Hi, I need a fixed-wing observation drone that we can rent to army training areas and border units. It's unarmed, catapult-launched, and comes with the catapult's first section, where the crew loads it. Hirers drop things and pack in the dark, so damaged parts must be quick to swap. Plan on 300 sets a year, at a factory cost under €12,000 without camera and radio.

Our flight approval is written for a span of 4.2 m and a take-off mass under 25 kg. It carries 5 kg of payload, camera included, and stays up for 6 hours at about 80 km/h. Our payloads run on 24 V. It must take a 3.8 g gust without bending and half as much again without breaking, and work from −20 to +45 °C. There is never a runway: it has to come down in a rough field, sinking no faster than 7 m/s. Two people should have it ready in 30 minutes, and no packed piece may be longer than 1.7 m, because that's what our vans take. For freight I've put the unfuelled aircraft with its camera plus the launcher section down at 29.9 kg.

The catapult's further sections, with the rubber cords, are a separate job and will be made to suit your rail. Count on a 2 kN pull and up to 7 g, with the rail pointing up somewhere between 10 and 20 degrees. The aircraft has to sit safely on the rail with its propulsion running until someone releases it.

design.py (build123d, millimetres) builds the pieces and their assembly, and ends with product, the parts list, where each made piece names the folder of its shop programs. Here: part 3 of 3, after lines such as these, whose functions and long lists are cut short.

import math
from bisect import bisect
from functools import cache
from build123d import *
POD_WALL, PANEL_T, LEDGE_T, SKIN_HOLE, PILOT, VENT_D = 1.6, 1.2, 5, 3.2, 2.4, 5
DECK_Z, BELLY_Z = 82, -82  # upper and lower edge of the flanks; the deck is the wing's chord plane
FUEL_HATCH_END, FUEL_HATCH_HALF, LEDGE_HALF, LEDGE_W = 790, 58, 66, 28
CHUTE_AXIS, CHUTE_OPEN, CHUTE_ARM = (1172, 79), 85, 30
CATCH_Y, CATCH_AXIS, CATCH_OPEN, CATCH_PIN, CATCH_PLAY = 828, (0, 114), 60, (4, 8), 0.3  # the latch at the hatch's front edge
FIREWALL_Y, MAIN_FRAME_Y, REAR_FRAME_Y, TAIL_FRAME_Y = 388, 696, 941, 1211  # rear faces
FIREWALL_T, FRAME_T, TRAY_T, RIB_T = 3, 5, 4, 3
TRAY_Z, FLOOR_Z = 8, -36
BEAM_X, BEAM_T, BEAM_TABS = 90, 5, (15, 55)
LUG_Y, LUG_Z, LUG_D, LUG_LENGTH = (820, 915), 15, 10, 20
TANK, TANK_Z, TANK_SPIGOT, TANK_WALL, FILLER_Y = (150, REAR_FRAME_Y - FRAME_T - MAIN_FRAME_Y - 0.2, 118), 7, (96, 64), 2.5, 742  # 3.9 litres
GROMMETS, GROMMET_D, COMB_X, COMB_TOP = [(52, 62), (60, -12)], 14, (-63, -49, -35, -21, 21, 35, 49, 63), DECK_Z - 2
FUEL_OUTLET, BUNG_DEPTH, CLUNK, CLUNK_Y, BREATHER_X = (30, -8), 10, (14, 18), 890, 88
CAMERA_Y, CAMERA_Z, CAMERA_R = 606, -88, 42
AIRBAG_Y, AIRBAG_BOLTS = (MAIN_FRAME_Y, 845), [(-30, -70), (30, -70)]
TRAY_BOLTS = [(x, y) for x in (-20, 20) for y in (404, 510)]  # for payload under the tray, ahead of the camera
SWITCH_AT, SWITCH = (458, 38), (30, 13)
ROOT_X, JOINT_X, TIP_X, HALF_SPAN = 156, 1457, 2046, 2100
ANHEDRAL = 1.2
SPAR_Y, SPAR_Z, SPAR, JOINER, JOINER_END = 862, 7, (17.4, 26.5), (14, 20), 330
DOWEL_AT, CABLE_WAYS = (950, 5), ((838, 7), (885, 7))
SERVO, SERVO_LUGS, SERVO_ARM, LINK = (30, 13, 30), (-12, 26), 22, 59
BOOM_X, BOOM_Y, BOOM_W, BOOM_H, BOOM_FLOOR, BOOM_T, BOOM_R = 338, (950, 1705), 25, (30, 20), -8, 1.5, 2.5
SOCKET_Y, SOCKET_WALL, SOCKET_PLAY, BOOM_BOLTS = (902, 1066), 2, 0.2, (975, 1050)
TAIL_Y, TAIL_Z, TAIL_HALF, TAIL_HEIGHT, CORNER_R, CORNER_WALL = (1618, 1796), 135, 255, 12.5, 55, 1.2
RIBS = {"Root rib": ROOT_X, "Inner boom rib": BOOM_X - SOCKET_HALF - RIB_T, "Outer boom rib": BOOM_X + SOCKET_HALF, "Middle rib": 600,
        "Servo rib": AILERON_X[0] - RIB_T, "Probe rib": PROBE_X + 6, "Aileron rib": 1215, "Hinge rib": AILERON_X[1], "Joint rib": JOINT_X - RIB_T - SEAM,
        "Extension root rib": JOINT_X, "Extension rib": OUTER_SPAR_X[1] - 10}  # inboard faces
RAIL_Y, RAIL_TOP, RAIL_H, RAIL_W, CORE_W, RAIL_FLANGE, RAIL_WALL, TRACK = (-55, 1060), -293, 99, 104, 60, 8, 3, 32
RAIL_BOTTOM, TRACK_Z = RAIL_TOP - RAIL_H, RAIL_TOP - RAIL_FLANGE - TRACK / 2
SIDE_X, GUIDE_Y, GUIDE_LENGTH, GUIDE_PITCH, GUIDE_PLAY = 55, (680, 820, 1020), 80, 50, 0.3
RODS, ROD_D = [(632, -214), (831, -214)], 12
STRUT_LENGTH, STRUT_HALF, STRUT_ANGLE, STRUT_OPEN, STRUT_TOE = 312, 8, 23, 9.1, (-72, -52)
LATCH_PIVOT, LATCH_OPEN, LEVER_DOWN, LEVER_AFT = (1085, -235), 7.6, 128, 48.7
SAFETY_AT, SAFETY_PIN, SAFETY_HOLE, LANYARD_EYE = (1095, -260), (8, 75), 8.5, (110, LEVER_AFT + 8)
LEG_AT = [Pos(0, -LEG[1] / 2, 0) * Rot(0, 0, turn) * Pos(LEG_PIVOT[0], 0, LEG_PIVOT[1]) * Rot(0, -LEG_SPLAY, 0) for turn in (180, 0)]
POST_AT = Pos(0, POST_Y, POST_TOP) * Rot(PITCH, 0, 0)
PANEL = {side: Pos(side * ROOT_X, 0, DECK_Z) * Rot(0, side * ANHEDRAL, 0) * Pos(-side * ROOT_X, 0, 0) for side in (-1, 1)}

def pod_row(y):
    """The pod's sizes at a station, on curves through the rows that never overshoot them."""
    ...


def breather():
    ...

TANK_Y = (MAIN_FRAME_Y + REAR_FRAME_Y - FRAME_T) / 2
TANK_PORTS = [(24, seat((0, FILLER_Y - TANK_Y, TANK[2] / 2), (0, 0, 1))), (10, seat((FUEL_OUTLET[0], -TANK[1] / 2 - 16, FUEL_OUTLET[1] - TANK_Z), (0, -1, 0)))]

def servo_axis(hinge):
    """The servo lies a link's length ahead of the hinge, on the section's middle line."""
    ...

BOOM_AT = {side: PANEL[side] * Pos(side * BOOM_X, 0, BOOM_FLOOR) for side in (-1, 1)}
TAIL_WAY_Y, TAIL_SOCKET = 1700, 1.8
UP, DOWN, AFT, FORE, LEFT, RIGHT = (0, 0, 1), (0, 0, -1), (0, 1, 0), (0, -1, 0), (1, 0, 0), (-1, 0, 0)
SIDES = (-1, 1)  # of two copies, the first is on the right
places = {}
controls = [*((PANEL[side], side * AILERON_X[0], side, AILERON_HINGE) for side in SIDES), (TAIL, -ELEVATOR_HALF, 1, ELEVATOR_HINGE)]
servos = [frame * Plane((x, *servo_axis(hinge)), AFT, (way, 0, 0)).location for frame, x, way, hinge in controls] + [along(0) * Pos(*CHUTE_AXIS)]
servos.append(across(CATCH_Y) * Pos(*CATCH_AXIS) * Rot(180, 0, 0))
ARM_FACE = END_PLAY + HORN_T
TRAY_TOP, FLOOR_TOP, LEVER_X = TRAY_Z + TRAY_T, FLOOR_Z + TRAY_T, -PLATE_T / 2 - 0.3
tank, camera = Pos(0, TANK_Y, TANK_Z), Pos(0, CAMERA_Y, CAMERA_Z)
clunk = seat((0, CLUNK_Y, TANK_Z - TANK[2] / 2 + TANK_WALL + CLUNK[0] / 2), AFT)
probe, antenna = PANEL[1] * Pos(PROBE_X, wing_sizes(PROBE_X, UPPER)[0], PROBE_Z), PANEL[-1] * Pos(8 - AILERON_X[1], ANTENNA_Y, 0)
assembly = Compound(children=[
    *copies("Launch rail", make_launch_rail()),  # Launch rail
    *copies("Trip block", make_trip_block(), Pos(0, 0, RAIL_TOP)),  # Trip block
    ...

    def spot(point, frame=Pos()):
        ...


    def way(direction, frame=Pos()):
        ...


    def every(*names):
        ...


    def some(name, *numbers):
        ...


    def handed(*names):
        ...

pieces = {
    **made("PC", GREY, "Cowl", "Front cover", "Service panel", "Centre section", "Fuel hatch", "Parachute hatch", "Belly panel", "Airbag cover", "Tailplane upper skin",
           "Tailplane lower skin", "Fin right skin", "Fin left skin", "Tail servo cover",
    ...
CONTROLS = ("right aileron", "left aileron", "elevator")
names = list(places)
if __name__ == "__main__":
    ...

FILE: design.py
    bodies = {
        "safety pin": every("Safety pin"),
        "release lever": every("Release lever"),
        "carriage": every(*names[names.index("Carriage plate"):names.index("Lock strut")]),
        "lock strut": every("Lock strut"),
        "propeller": every("Crankshaft", "Spinner backplate", "Propeller", "Hub nut", "Spinner", "Spinner screw"),
        "parachute hatch": every("Parachute hatch", "Hatch arm", "Hatch arm screw", "Hatch catch") + ["Servo arm-4"],
        "parachute latch": ["Servo arm-5", "Latch pin-1"],
        "gimbal yoke": every("Gimbal yoke"),
        "camera": every("Camera ball"),
    }
    surfaces = [("Aileron-1", "Aileron horn-1"), ("Aileron-2", "Aileron horn-2"), ("Elevator-1", "Elevator horn-1")]
    for k, control in enumerate(CONTROLS, 1):
        bodies[control] = [*surfaces[k - 1], *some("Hinge pin", 2 * k - 1, 2 * k), f"Link screw-{2 * k}"]
        bodies[f"{control} servo arm"] = [f"Servo arm-{k}", f"Link screw-{2 * k - 1}"]
        bodies[f"{control} pushrod"] = [f"Pushrod-{k}"]
    moving = {copy for body in bodies.values() for copy in body}
    bodies = {"launcher": [copy for copy in every(*names[:names.index("Carriage plate")]) if copy not in moving],
              "airframe": [copy for copy in every(*names[names.index("Lock strut"):]) if copy not in moving], **bodies}

    def joint(name, on, moves, at, axis, span=None, frame=Pos(), kind="hinge", **more):
        return {"name": name, "type": kind, "on": on, "moves": moves, "at": spot(at, frame), "axis": way(axis, frame), **({"range": list(span)} if span else {}), **more}

    PIN_OUT = SAFETY_PIN[1] + 15
    joints = [
        joint("safety", "launcher", "safety pin", (0, *SAFETY_AT), LEFT, (0, PIN_OUT), kind="slide", loose=True),
        joint("release", "launcher", "release lever", (0, *LATCH_PIVOT), LEFT, (0, LATCH_OPEN), holds_by=["Lever wave washer-1", "Release lever-1"], after={"safety": PIN_OUT}),
        joint("launch", "launcher", "carriage", (0, GUIDE_Y[1], TRACK_Z), FORE, (0, RAIL_Y[1] - RAIL_Y[0]), kind="slide", comes_out=True, holds_by="load", after={"safety": PIN_OUT, "release": LATCH_OPEN, "unlock": STRUT_OPEN}),
        joint("unlock", "carriage", "lock strut", (0, *RODS[0]), RIGHT, (0, STRUT_OPEN), holds_by=["Strut wave washer-1", "Lock strut-1"]),
        joint("take-off", "carriage", "airframe", (0, LUG_Y[1], LUG_Z), FORE, (0, 1300), kind="slide", comes_out=True, holds_by="load", after={"unlock": STRUT_OPEN}),
        joint("propeller", "airframe", "propeller", (0, 160, 0), FORE),
        joint("parachute latch", "airframe", "parachute latch", (CATCH_AXIS[0], CATCH_Y, CATCH_AXIS[1]), FORE, (0, CATCH_OPEN)),
        joint("parachute hatch", "airframe", "parachute hatch", (0, *CHUTE_AXIS), RIGHT, (0, CHUTE_OPEN), after={"parachute latch": CATCH_OPEN}),
        joint("camera pan", "airframe", "gimbal yoke", (0, CAMERA_Y, CAMERA_Z + 67), UP),
        joint("camera tilt", "gimbal yoke", "camera", (0, CAMERA_Y, CAMERA_Z), LEFT, (-35, 75)),
    ]
    SERVO_RATING = {"rated": 0.4, "peak": 1.1, "speed": 400}
    drives = [{"joint": "propeller", "by": ["Engine-1", "Crankshaft-1"], "rated": 3.4, "peak": 3.7, "speed": 42000},
              {"joint": "parachute hatch", "by": ["Servo-4", "Servo arm-4"], **SERVO_RATING},
              {"joint": "parachute latch", "by": ["Servo-5", "Servo arm-5"], **SERVO_RATING},
              {"joint": "camera pan", "by": ["Gimbal base-1", "Gimbal yoke-1"], "rated": 0.1, "peak": 0.2, "speed": 60},
              {"joint": "camera tilt", "by": ["Gimbal yoke-1", "Camera ball-1"], "rated": 0.06, "peak": 0.12, "speed": 60}]
    loops = []
    for k, (control, (frame, x, side, hinge)) in enumerate(zip(CONTROLS, controls), 1):
        (y, z), link_x = servo_axis(hinge), x + side * (ARM_FACE + 1.15)
        joints += [joint(control, "airframe", f"{control} servo arm", (x, y, z), LEFT, (-20 if control == "elevator" else -15, 20), frame),
                   joint(f"{control} link", f"{control} servo arm", f"{control} pushrod", (link_x, y, z - SERVO_ARM), LEFT, None, frame),
                   joint(f"{control} hinge", "airframe", control, (x, *hinge), LEFT, None, frame)]
        loops.append({"between": [f"{control} pushrod", control], "at": spot((link_x, hinge[0], hinge[1] - SERVO_ARM), frame), "axis": way(LEFT, frame)})
        drives.append({"joint": control, "by": [f"Servo-{k}", f"Servo arm-{k}"], **SERVO_RATING})

    # ------------------------------------------------------------ joins
    def joined(how, firsts, seconds):
        return [[a, b, how] for a in firsts for b in seconds]

    flanks, tail_skins = every(*handed("fuselage shell")), every("Tailplane upper skin", "Tailplane lower skin")
    joins = [
        *joined("weld", ["Launch rail-1"], every("Front bracket plate", "Rear bracket plate")),
        *joined("weld", every("Rear post", "Rear foot"), every("Foot gusset")),
        ["Rear post-1", "Rear foot-1", "weld"], ["Front leg-1", "Leg handle-1", "weld"],
        *joined("glue", flanks, every("Nose ring", "Firewall", "Main frame", "Rear frame", "Tail frame", "Keel lug")),
        *joined("glue", every("Side beam"), every("Main frame", "Rear frame", "Wing joiner")),
        *joined("glue", every("Avionics tray", "Belly panel"), every("Firewall", "Main frame")),
        *joined("glue", every("Parachute floor", "Bay rail"), every("Rear frame", "Tail frame")), *joined("glue", ["Bay stop-1"], every("Bay rail")),
        ["Latch frame-1", "Centre section-1", "glue"], ["Hatch catch-1", "Parachute hatch-1", "glue"], ["Fuel clunk-1", "Fuel tank-1", "rests"],
        *joined("glue", every("Centre rib"), every("Wing joiner", "Centre section")),
        *joined("glue", ["Centre section-1"], [*flanks, "Front ledge-1", "Rear ledge-1"]),
        [*flanks, "glue"], ["Panel doubler-1", "Front cover-1", "glue"], ["Servo plate-1", "Tail frame-1", "glue"], ["Hatch arm-1", "Parachute hatch-1", "glue"], ["Airbag cover-1", "Airbag-1", "glue"],
        ["Rub strip-1", flanks[0], "glue"], ["Ignition switch-1", flanks[0], "glue"], ["Parachute-1", "Parachute floor-1", "rests"],
        *joined("press", every("Filler cap", "Fuel outlet"), ["Fuel tank-1"]),
        ["Cable comb-1", "Main frame-1", "glue"], ["Cable comb-2", "Rear frame-1", "glue"], ["Air data probe-1", "Probe rib-2", "glue"], ["Whip antenna-1", "Hinge rib-1", "glue"],
        *joined("glue", [*tail_skins, "Tail spar-1"], every("Tail rib", "Tail hinge rib")), [*tail_skins, "glue"], ["Tail servo cover-1", tail_skins[1], "glue"],
    ]
    for k, hand in enumerate(("Right", "Left"), 1):
        for part, spar_name, rib_names in (("wing", "Wing spar", list(RIBS)[:-2]), ("extension", "Extension spar", list(RIBS)[-2:])):
            skins = every(f"{hand} {part} upper skin", f"{hand} {part} lower skin")
            joins += [[*skins, "glue"], *joined("glue", [*skins, f"{spar_name}-{k}"], [f"{rib}-{k}" for rib in rib_names])]
        fin_skins = [f"Fin right skin-{k}", f"Fin left skin-{k}"]
        joins += [*joined("glue", [f"Boom fairing-{k}"], [f"Inner boom rib-{k}", f"Outer boom rib-{k}"]), [f"{hand} servo cover-1", f"{hand} wing lower skin-1", "glue"],
                  *joined("glue", [f"Incidence pin-{k}"], [f"Root rib-{k}", f"Inner boom rib-{k}"]),
                  *joined("glue", [f"Aileron web-{k}"], [f"Probe rib-{k}", f"Aileron rib-{k}", f"Servo rib-{k}", f"Hinge rib-{k}"]),
                  *joined("glue", [f"{hand} tail corner-1"], ["Tail spar-1", *tail_skins, f"Boom lower half-{k}", f"Boom upper half-{k}", *fin_skins]),
                  *joined("glue", [f"Fin tip rib-{k}"], fin_skins), [*fin_skins, "glue"], [f"{hand} root fairing-1", f"Centre rib-{k}", "glue"],
                  [f"Boom nut plate-{k}", f"Boom lower half-{k}", "glue"], [f"Boom upper half-{k}", f"Boom lower half-{k}", "weld"]]
    for k, (surface, lever) in enumerate(surfaces, 1):
        joins += joined("glue", [surface], [lever, *some("Hinge pin", 2 * k - 1, 2 * k)])

    # ------------------------------------------------------------ order of assembly
    def put(what, source=None, travel=100, frame=Pos()):
        what = [what] if isinstance(what, str) else what
        return {"put": [copy for name in what for copy in (every(name) if name in places else [name])], **({"from": way(source, frame), "travel": travel} if source else {})}

    def steered(name, *legs):
        """A piece that comes in round a corner; the legs lead out from its place."""
        return {**put(name), "path": [[round(math.hypot(*leg) * v, 3) for v in way(leg)] for leg in legs]}

    def driven(*what, travel=25, back=1):
        """Fasteners go in along their own axes."""
        steps = {}
        for copy in put(what)["put"]:
            name, _, k = copy.rpartition("-")
            steps.setdefault(tuple(round(back * v, 5) + 0 for v in places[name][int(k) - 1].z_axis.direction), []).append(copy)
        return [{"put": batch, "from": list(axis), "travel": travel} for axis, batch in steps.items()]

    def group(name, steps, source, travel, frame=Pos()):
        return [{"group": name, "steps": steps}, put("@" + name, source, travel, frame)]

    def control_steps(k, lower_skin):
        frame, _, side, _ = controls[k - 1]
        surface, lever = surfaces[k - 1]
        return [put(f"Servo-{k}", (-side, 0, 0), 40, frame), *driven(*some("Servo screw", 2 * k - 1, 2 * k)), put(f"Servo arm-{k}", (side, 0, 0), 15, frame),
                put(lower_skin, DOWN, 110, frame), *group(CONTROLS[k - 1], [put(surface), put(lever, (-side, 0, 0), 20, frame)], AFT, 80, frame), *driven(*some("Hinge pin", 2 * k - 1, 2 * k), back=-1)]

    def link_steps(k):
        frame, _, side, _ = controls[k - 1]
        return [put(("Right", "Left", "Tail")[k - 1] + " servo cover", DOWN, 30, frame), put(f"Pushrod-{k}", (side, 0, 0), 15, frame), *driven(*some("Link screw", 2 * k - 1, 2 * k), travel=10)]

    def wing_steps(k):
        hand, side = ("Right", "Left")[k - 1], SIDES[k - 1]
        frame, out = PANEL[side], (side, 0, 0)
        panel = [put(f"Wing spar-{k}"), *(put(f"{rib}-{k}", out, JOINT_X - RIBS[rib] + 10, frame) for rib in list(RIBS)[:-2]), put(f"Boom fairing-{k}", AFT, 120, frame),
                 put(f"Incidence pin-{k}", (-side, 0, 0), 190, frame), put(f"Aileron web-{k}", AFT, 60, frame),
                 put(("Whip antenna", "Air data probe")[k - 1], FORE, 60, frame), *control_steps(k, f"{hand} wing lower skin"), put(f"{hand} wing upper skin", UP, 60, frame), *link_steps(k)]
        extension = [put(f"Extension spar-{k}"), *(put(f"{rib}-{k}", out, 320, frame) for rib in list(RIBS)[-2:]), put(f"{hand} extension lower skin", DOWN, 40, frame),
                     put(f"{hand} extension upper skin", UP, 40, frame), put(f"{hand} wing tip", out, 30, frame), *driven(*some("Tip screw", 2 * k - 1, 2 * k))]
        return [*group(f"{hand} wing", panel, out, 200, frame), *driven(f"Wing bolt-{k}", travel=40), *group(f"{hand} extension", extension, out, 170, frame), *driven(f"Extension bolt-{k}")]

    def leg_steps(k):
        steps = [put(f"Front leg-{k}"), *[put("Leg handle", LEFT, 30, LEG_AT[0])] * (k == 1), put(f"Front foot-{k}", DOWN, 150, LEG_AT[k - 1]), *driven(f"Foot screw-{k}")]
        return group(f"leg {k}", steps, DOWN, 160, LEG_AT[k - 1])

    tail = [put("Tail spar"), *(put(f"{rib}-{k}", (side, 0, 0), 230) for rib in ("Tail rib", "Tail hinge rib") for k, side in enumerate(SIDES, 1)),
            *control_steps(3, "Tailplane lower skin"), put("Tailplane upper skin", UP, 50), *link_steps(3), put("Right tail corner", RIGHT, 40), put("Left tail corner", LEFT, 40)]
    for k in (1, 2):
        tail += [put(f"Fin right skin-{k}", RIGHT, 30), put(f"Fin tip rib-{k}", LEFT, 20), put(f"Fin left skin-{k}", LEFT, 30),
                 *group(f"boom {k}", [put(f"Boom lower half-{k}"), put(f"Boom upper half-{k}", UP, 30), put(f"Boom nut plate-{k}", FORE, 120)], FORE, 80),
                 *driven(f"Tail bolt-{k}", f"Tail nut-{k}", travel=40)]
    avionics = [put("Avionics tray"), put("Gimbal base", DOWN), *driven(*some("Unit screw", 9, 10)), put(["Gimbal yoke", "Camera ball"], DOWN),
                put(["Autopilot", "Radio", "Board spacer"], UP), *driven(*every("Unit screw")[:8]), put("Power board", UP), *driven("Board screw")]
    rear_bay = [put("Tail frame"), put("Servo plate", FORE, 20), put("Servo-4", RIGHT, 40), *driven(*some("Servo screw", 7, 8)), put("Servo arm-4", LEFT, 15), put("Hatch arm", LEFT, 15),
                *driven("Hatch arm screw"), put("Hatch stop", LEFT, 15), *driven("Hatch stop screw"), put("Parachute floor", FORE, 20), put("Battery", LEFT), *driven("Battery screw"),
                *group("bay rails", [put("Bay stop"), put("Bay rail-1", RIGHT, 15), put("Bay rail-2", LEFT, 15)], FORE, 20)]
    droop = 200 * math.tan(math.radians(ANHEDRAL))
    wing_carrier = [put("Wing joiner"), *(steered(f"Side beam-{k}", (side * (ROOT_X - BEAM_X - BEAM_T / 2), 0, 0), (side * 200, 0, -droop)) for k, side in enumerate(SIDES, 1)),
                    put("Beam grommet", LEFT, 15), *driven("Launch lug", "Lug nut")]
    latch = [put("Latch frame"), put("Servo-5", FORE, 40), *driven(*some("Servo screw", 9, 10)), put("Servo arm-5", AFT, 15), *driven("Latch pin")]
    aircraft = [
        put("Main frame"), put("Airbag", AFT, 20), *driven("Airbag screw"),
        *group("tank", [put("Fuel tank"), steered("Fuel clunk", (0, FILLER_Y - CLUNK_Y - CLUNK[1] / 2, 20), (0, 0, 130)), *driven("Filler cap", "Fuel outlet")], AFT, 300),
        *group("wing carrier", wing_carrier, AFT, 300), put("Rear frame", AFT, 30), put("Cable comb", UP),
        *group("rear bay", rear_bay, AFT, 20), *group("avionics", avionics, FORE, 40),
        *group("power unit", [put("Firewall"), put("Grommet", AFT, 15), put("Engine", FORE, 20), *driven("Engine bolt"), put("Crankshaft", FORE, 40)], FORE, 20),
        put("Left fuselage shell", LEFT, 350), steered("Nose ring", (-17.5, 0, 4.4), (0, -200, 0)), put("Right fuselage shell", RIGHT, 350), put(["Ignition switch", "Rub strip"], RIGHT, 30),
        put("Belly panel", DOWN), put("Airbag cover", DOWN),
        *(put(f"Centre rib-{k}", (side, 0, 0), 200, PANEL[side]) for k, side in enumerate(SIDES, 1)), *(steered(name, (0, 0, -25), (side * 250, 0, 0)) for name, side in zip(handed("root fairing"), SIDES)),
        *wing_steps(1), *wing_steps(2), *group("tail", tail, AFT, 130), *driven("Boom screw"),
        *group("centre section", [put("Centre section"), put(["Front ledge", "Rear ledge"], DOWN), *group("latch", latch, DOWN, 60)], UP, 100), put("Parachute", UP, 200),
        steered("Hatch catch", (-12, 0, 0), (0, 0, 100)), put("Parachute hatch", UP),  # the catch is bonded while it hooks the pin, which sets its place
        *group("front cover", [put("Front cover"), put("Panel doubler", LEFT, 20)], UP, 100), put("Fuel hatch", UP), *driven("Cover screw"), put("Service panel", RIGHT, 20), *driven("Panel screw"), put("Cowl", FORE, 180), *driven("Cowl screw"),
        *(put(name, FORE, 130) for name in ("Spinner backplate", "Propeller", "Hub nut", "Spinner", "Spinner screw"))]
    carriage = [put("Carriage plate-1"), put(["Cross bar", *some("Guide block", 1, 2, 3)], LEFT, 20), put(some("Arm spacer", 1, 2, 3), RIGHT, 20), put("Cradle arm-1", RIGHT, 20),
                *driven(*some("Cradle bolt", 1, 2, 3), *every("Guide screw")[:6], travel=90),
                *group("left side", [put("Carriage plate-2"), put(some("Guide block", 4, 5, 6), RIGHT, 20), *driven(*every("Guide screw")[6:], travel=30)], LEFT, 20),
                put(some("Arm spacer", 4, 5, 6), LEFT, 20), put("Strut sleeve-1", FORE, 50), put("Lock strut", UP, 120), put("Strut sleeve-2", FORE, 50), put("Strut wave washer", FORE, 50),
                put("Cross rod", LEFT, 230), put("Cradle arm-2", LEFT, 20), *driven(*some("Cradle bolt", 4, 5, 6), "Rod screw", travel=90)]
    order = [
        put("Launch rail"), put(["Front bracket plate", "Rear bracket plate"], DOWN), *leg_steps(1), *leg_steps(2), *driven("Leg bolt", "Pivot knob", "Handle knob", travel=70),
        put("Rear cheek-1", RIGHT, 40), put("Rear cheek-2", LEFT, 40), *driven(*some("Cheek bolt", 1, 2), *some("Cheek nut", 1, 2), travel=100),
        *group("rear support", [put("Rear foot"), put("Rear post", UP, 20, POST_AT), put("Foot gusset", AFT, 60, POST_AT)], DOWN, 100, POST_AT),
        *driven(*some("Cheek bolt", 3, 4), *some("Cheek nut", 3, 4), travel=100),
        *group("carriage", carriage, FORE, 1130), put("Trip block", UP, 40), put("Block cheek", RIGHT, 20), *driven("Block screw", "Block cheek screw", travel=40),
        put("Lever spacer-1", UP, 40), steered("Release lever", (0, 0, -17), (0, 200, 0)),
        put("Lever spacer-2", UP, 40), put("Lever wave washer", UP, 40), *driven("Cheek bolt-5", "Cheek nut-5", travel=100), put("Safety pin", LEFT),
        *group("aircraft", aircraft, FORE, 1950), put("Keel lug", AFT, 600)]  # every lug is bonded on one master cradle and strut, for which these stand

    # ------------------------------------------------------------ wiring
    # 24 V, 2.6 A in flight: from the generator (150 W), or from the battery once the engine stands; 4 A fuse. It feeds the autopilot, the airbag's blower,
    # radio and camera (2 A fuse), and ignition and fuel pump (2 A fuse) through the switch in the right flank, which stops the engine and parts the battery (5 A fuse).
    # In flight the autopilot stops the engine: ignition and pump are fed only while it holds RUN high.
    # 7.4 V, 3 A: from the board's converter to the five servos. The autopilot commands servos, throttle and blower through the board.
    def plug(on, by, at, out, frame=Pos(), **more):
        return {"on": on, "by": by, "at": spot(at, frame), "out": way(out, frame), **more}

    def socket(ref):
        return {"board": "Power board-1", "ref": ref, "keyed": "coloured housings and labels"}

    def tie(on, at, direction=AFT, frame=Pos()):
        return {"tie": on, "at": spot(at, frame), "along": way(direction, frame)}

    def taped(on, at, direction, frame=Pos(), **more):
        return {"by": "tape", "on": on, "at": spot(at, frame), "along": way(direction, frame), **more}

    def lead(name, after, start, route, end, nets="", cable=None, cover="twisted"):
        """One run from end a to end b; its route has free lengths, holds and points. nets: name, size and colour, amps."""
        holds = {f"h{k}": step for k, step in enumerate(route) if isinstance(step, dict)}
        via = ["a", *(f"h{k}" if isinstance(step, dict) else step for k, step in enumerate(route)), "b"]
        content = {"cables": [{**cable, "from": "a", "to": "b"}]} if cable else {"wires": [[net, f"a.{k}", f"b.{k}", *wire] for k, (net, *wire) in enumerate(nets, 1)]}
        return {"name": name, "after": after, "ends": {"a": start, "b": end}, "holds": holds, "runs": [via if cable else {"via": via, "cover": cover}], **content}

    def supply(net, amps, back="GND"):
        return [(net, "AWG22 red silicone", amps), (back, "AWG22 black silicone", amps)]

    def signals(*nets, size="AWG26"):
        return [(net, f"{size} {colour} silicone", 0.02) for net, colour in zip(nets, "white yellow green blue violet grey orange brown pink white-blue white-red".split())]

    def servo_nets(net):
        return [*signals(net), *supply("+7V4", 0.4)]

    def on_comb(k, finger):
        return tie(f"Cable comb-{k}", (COMB_X[finger], (MAIN_FRAME_Y, REAR_FRAME_Y)[k - 1] - FRAME_T - 15, COMB_TOP + 2.2))

    def on_tank(x):
        return taped("Fuel tank-1", (x, 815, TANK_Z + TANK[2] / 2 + 2), AFT)

    def on_joiner(x):
        return taped("Wing joiner-1", (x, SPAR_Y, DECK_Z + SPAR_Z + JOINER[1] / 2 + 2.6), AFT)

    def on_flank(k, y=1055):
        half, _, _, widest, *_ = pod_row(y)
        return taped(flanks[k - 1], (SIDES[k - 1] * (half - POD_WALL - 2.2), y, widest), AFT, after=flanks[0])

    def in_grommet(k):
        return {"by": f"Grommet-{k}", "at": spot((GROMMETS[k - 1][0], FIREWALL_Y - FIREWALL_T / 2, GROMMETS[k - 1][1])), "along": way(AFT)}

    def on_spar(k, x, face):
        return taped(f"Wing spar-{k}", (SIDES[k - 1] * x, SPAR_Y + face * (SPAR[0] / 2 + 2.3), SPAR_Z), LEFT, PANEL[SIDES[k - 1]], after=f"Servo arm-{k}")

    def root_plugs(name, k, x, y, z):
        """The pair at which a wing's lead parts from the pod's."""
        side = SIDES[k - 1]
        return [plug("Wing joiner-1", "JST SM 3", (side * x, SPAR_Y + y, DECK_Z + SPAR_Z + z), (toward * side, 0, 0), keyed="coloured sleeves", **more)
                for toward, more in ((-1, {}), (1, {"mates": f"{name} feed.b", "after": "@tail"}))]

    def tank_pair(side, by, in_pod, in_wing):
        """The pair under the fuel hatch at which a wing's coax or hose parts from the pod's."""
        return [plug("Fuel tank-1", by, (side * 52, FUEL_HATCH_END - 12, TANK_Z + TANK[2] / 2 + 4), out, mates=mate) for out, mate in ((FORE, f"{in_wing}.a"), (AFT, f"{in_pod}.b"))]

    def servo_lead(k):
        return plug(f"Servo-{k}", "lead", (sum(SERVO_LUGS) / 2, 0, 0.3 - SERVO[2]), DOWN, servos[k - 1])

    def way_points(side, way_number, *stations):
        return [spot((side * x, *CABLE_WAYS[way_number]), PANEL[side]) for x in stations]

    right_pair, left_pair, tail_pair = root_plugs("Right aileron", 1, 52, 11.5, 4), root_plugs("Left aileron", 2, 52, 11.5, 4), root_plugs("Elevator", 1, 40, 5, -14.5)
    coax_pair, hose_pair = tank_pair(-1, "SMA", "Antenna feed", "Antenna"), tank_pair(1, "fitting", "Pitot feed", "Pitot hose")
    # The tail's lead parts in the right boom, with slack to draw the pair out of the socket
    boom_pair = [plug("Boom nut plate-1", "JST SM 3", (0, sum(BOOM_BOLTS) / 2, 12), out, BOOM_AT[-1], **more) for out, more in ((FORE, {}), (AFT, {"mates": "Elevator wing lead.b"}))]
    harnesses = [
        lead("Engine", "@power unit", socket("J1"), [160, spot((60, 560, 62)), taped("Autopilot-1", (66, 455, TRAY_TOP + 24.5), AFT), 80, in_grommet(1), 85], plug("Engine-1", "Micro-Fit 5", (52, 320, 30), UP),
             [*supply("GEN", 2.6), ("IGN", "AWG22 orange silicone", 0.6), *signals("THROTTLE", "RPM", size="AWG22")], cover="braid"),
        lead("Autopilot", "@avionics", socket("J4"), [110], plug("Autopilot-1", "JST XH 13", (46, 488, TRAY_TOP + 22), UP, row=way(LEFT)),
             [*supply("+24V", 0.2), *signals("TX", "RX", "AIL_R", "ELEV", "BAG", "CHUTE", "AIL_L", "THROTTLE", "RPM", "LATCH", "RUN")], cover="braid"),
        lead("Radio", "@avionics", socket("J5"), [110], plug("Radio-1", "JST XH 6", (-42, 486, TRAY_TOP + 18), UP, row=way(LEFT)), [*supply("PAYLOAD", 0.5), *signals("TX", "RX", "CAM_P", "CAM_N")]),
        lead("Camera", "@avionics", socket("J6"), [145, spot((-4, 548, 60)), spot((0, 530, 12))], plug("Gimbal base-1", "JST XH 4", (0, CAMERA_Y - 38, -12), FORE, row=way(LEFT)),
             [*supply("PAYLOAD", 0.6), *signals("CAM_P", "CAM_N")]),
        lead("Airbag", "@avionics", socket("J11"), [100, spot((-7, 652, 58)), taped("Fuel tank-1", (-5, TANK_Y - TANK[1] / 2 - 18, TANK_Z), DOWN), 100, spot((0, 668, -50))], plug("Airbag-1", "JST XH 2", (0, AIRBAG_Y[0], -68), FORE), supply("+24V", 0.8, "BLOWER")),
        lead("Ignition switch", "Ignition switch-1", socket("J3"), [160, spot((-60, 520, 58))], plug("Ignition switch-1", "solder", (-86, *SWITCH_AT), LEFT, row=way(AFT), pitch=6),
             [*supply("IGN_FEED", 0.6, "IGN"), *supply("BAT_ON", 2.2, "BAT_FEED")]),
        lead("Battery", "@avionics", socket("J2"), [80, on_comb(1, 4), 195, spot((26, FILLER_Y, 85)), on_joiner(50), 70, on_comb(2, 6), 155, spot((66, 960, 74)), on_flank(2), 140],
             plug("Battery-1", "XT30", (26, 1142, FLOOR_TOP + 40), UP), supply("BAT", 2.2), cover="braid"),
        lead("Parachute servo", "@avionics", socket("J10"), [95, on_comb(1, 3), 195, spot((-26, FILLER_Y, 85)), on_joiner(-50), 70, on_comb(2, 1), 155, spot((-66, 960, 74)), on_flank(1), 170],
             servo_lead(4), servo_nets("CHUTE"), cover="braid"),
        lead("Latch servo", "@centre section", socket("J12"), [90, spot((42, 640, 72)), on_comb(1, 5), 140, spot((30, FILLER_Y, 104))], servo_lead(5), servo_nets("LATCH"), cover="bonded"),
        lead("Right aileron feed", "@avionics", socket("J7"), [80, on_comb(1, 1), 150, on_tank(-28), 105, spot((-14, SPAR_Y, 104))], right_pair[0], servo_nets("AIL_R")),
        lead("Elevator feed", "@avionics", socket("J9"), [80, on_comb(1, 2), 150, on_tank(-14), 65], tail_pair[0], servo_nets("ELEV")),
        lead("Left aileron feed", "@avionics", socket("J8"), [80, on_comb(1, 6), 150, on_tank(26), 105, spot((14, SPAR_Y, 104))], left_pair[0], servo_nets("AIL_L")),
        *(lead(f"{hand} aileron", f"Servo arm-{k}", ends[1], [195, *way_points(side, 1, 92, 155), on_spar(k, 250, 1), 240, *way_points(side, 1, BOOM_X), on_spar(k, 480, 1), 230, *way_points(side, 1, 600),
                                                              on_spar(k, 700, 1), 140], servo_lead(k), servo_nets(net))
          for k, side, hand, ends, net in ((1, -1, "Right", right_pair, "AIL_R"), (2, 1, "Left", left_pair, "AIL_L"))),
        lead("Elevator wing lead", "@tail", {**tail_pair[1], "fitted_in_place": True},
             [440, *way_points(-1, 1, 92, 155), spot((-240, 930, 8), PANEL[-1]), *way_points(-1, 1, 318), spot((0, 915, 18), BOOM_AT[-1])], {**boom_pair[0], "fitted_in_place": True}, servo_nets("ELEV"), cover="braid"),
        lead("Elevator", "@tail", {**boom_pair[1], "fitted_in_place": True},
             [930, spot((0, BOOM_Y[1] - 15, 6), BOOM_AT[-1]), spot((-336, 1717, 88)), spot((-322, 1710, 119)), spot((-283, TAIL_WAY_Y, TAIL_Z))], servo_lead(3), servo_nets("ELEV"), cover="braid"),
        lead("Antenna feed", "@avionics", plug("Radio-1", "SMA", (-64, 495, 21), AFT), [195, spot((-66, 620, 45)), on_comb(1, 0), 95], coax_pair[0], cable={"kind": "coax RG316", "d": 2.5}),
        lead("Pitot feed", "@avionics", plug("Autopilot-1", "fitting", (66, 498, 22), AFT), [205, spot((68, 620, 45)), on_comb(1, 7), 110], hose_pair[0], cable={"kind": "PU hose 4x2.5", "d": 4}),
        lead("Antenna", "@Right wing", coax_pair[1],
             [240, *way_points(-1, 0, 92, 155), on_spar(1, 250, -1), 490, *way_points(-1, 0, BOOM_X, 600), on_spar(1, 720, -1), 415,
              *way_points(-1, 0, 848, 1014), on_spar(1, 1120, -1), 295, *way_points(-1, 0, 1216)], plug("Whip antenna-1", "lead", (8, 0, 5), LEFT, antenna), cable={"kind": "coax RG316", "d": 2.5}),
        lead("Pitot hose", "@Left wing", hose_pair[1],
             [250, *way_points(1, 0, 92, 155), on_spar(2, 250, -1), 490, *way_points(1, 0, BOOM_X, 600), on_spar(2, 720, -1), 295, *way_points(1, 0, 848)],
             plug("Air data probe-1", "fitting", (-6, 26, 0), RIGHT, probe), cable={"kind": "PU hose 4x2.5", "d": 4}),
        lead("Fuel hose", "@power unit", plug("Fuel outlet-1", "fitting", (0, 0, 10), UP, tank * TANK_PORTS[1][1]), [150, taped("Avionics tray-1", (62, 530, TRAY_Z - 2.8), AFT), 150, in_grommet(2), 48],
             plug("Engine-1", "fitting", (60, 340, -12), AFT), cable={"kind": "PU hose 5x3", "d": 5}),
        lead("Pick-up hose", "Fuel outlet-1", plug("Fuel outlet-1", "fitting", (0, 0, -BUNG_DEPTH), DOWN, tank * TANK_PORTS[1][1]), [215],
             plug("Fuel clunk-1", "fitting", (0, 0, 0), DOWN, clunk), cable={"kind": "PU hose 5x3", "d": 5}),
        lead("Vent hose", "@tank", plug("Filler cap-1", "fitting", (18, FILLER_Y, TANK_Z + TANK[2] / 2 + 3), LEFT),
             [120, spot((74, FILLER_Y, 62)), taped("Fuel tank-1", (TANK[0] / 2 + 2.3, FILLER_Y, TANK_Z), DOWN), 90],
             {"by": "open", "body": "airframe", "at": spot((0, 0, 10), breather()), "out": way(DOWN, breather())}, cable={"kind": "PU hose 4x2.5", "d": 4}),
    ]

    # The parachute's aramid riser is hitched round the wing joiner
    hitch = [(2.5 * k - 5, SPAR_Y + i * (JOINER[0] / 2 + 2), DECK_Z + SPAR_Z + j * (JOINER[1] / 2 + 2)) for k, (i, j) in enumerate(((1, 0.5), (1, -1), (-1, -1), (-1, 1), (1, 1)))]
    riser = {"d": 4, "finish": "yellow fabric", "through": [["airframe", spot(point)] for point in (*hitch, (34, REAR_FRAME_Y - 8, 102), (30, REAR_FRAME_Y + 40, FLOOR_TOP + 120))]}

    product = {
        "name": "Twin-boom fixed-wing observation drone on its launch rail",
        "yearly": 300,
        "pieces": pieces, "bodies": bodies, "joins": joins, "joints": joints, "loops": loops, "drives": drives, "order": order, "harnesses": harnesses, "cables": [riser],
        "stops": [{"joint": "release", "at": 0, "between": ["Release lever-1", "Cross bar-3"]}, {"joint": "release", "at": LATCH_OPEN, "between": ["Release lever-1", "Launch rail-1"]},
                  {"joint": "parachute hatch", "at": CHUTE_OPEN, "between": ["Hatch arm-1", "Hatch stop-1"]},
                  {"joint": "unlock", "at": 0, "between": ["Lock strut-1", "Keel lug-1"]}, {"joint": "unlock", "at": STRUT_OPEN, "between": ["Lock strut-1", "Cross bar-1"]},
                  {"joint": "launch", "at": 0, "between": ["Guide block-3", "Rear cheek-1"]}, {"joint": "take-off", "at": 0, "between": ["Launch lug-2", "Cradle arm-1"]}],
        # The camera and 1.4 kg hang under the tray and 3 kg stand in the rear bay, which keeps the aircraft in trim
        "tools": [{"on": "Rear frame-1", "at": spot((0, (0.6 * CAMERA_Y + 1.4 * sum(y for _, y in TRAY_BOLTS) / 4 + 3 * (REAR_FRAME_Y + TAIL_FRAME_Y) / 2) / 5, 0)), "payload_kg": 5}],
        "balances": True,
        "spec": {"grams": 29900, "size": [2 * HALF_SPAN, None, None], "volts": 24},
        "show": [{"move": {"parachute latch": CATCH_OPEN}, "seconds": 0.3},
                 {"move": {"right aileron": 20, "left aileron": -15, "elevator": 20, "camera pan": 60, "camera tilt": 60, "parachute hatch": CHUTE_OPEN}, "seconds": 1.2},
                 {"move": {"right aileron": -15, "left aileron": 20, "elevator": -20, "camera pan": 0, "camera tilt": 0, "parachute hatch": 0}, "seconds": 1.2},
                 {"move": {"right aileron": 0, "left aileron": 0, "elevator": 5, "parachute latch": 0, "safety": PIN_OUT, "propeller": 1080}, "seconds": 1, "steady": True},
                 {"move": {"release": LATCH_OPEN, "unlock": STRUT_OPEN, "propeller": 1800}, "seconds": 0.6, "steady": True},
                 {"move": {"launch": 650, "propeller": 3600}, "seconds": 1.3, "steady": True},
                 {"move": {"take-off": 400, "elevator": 12, "propeller": 4680}, "seconds": 0.8, "steady": True}],
    }
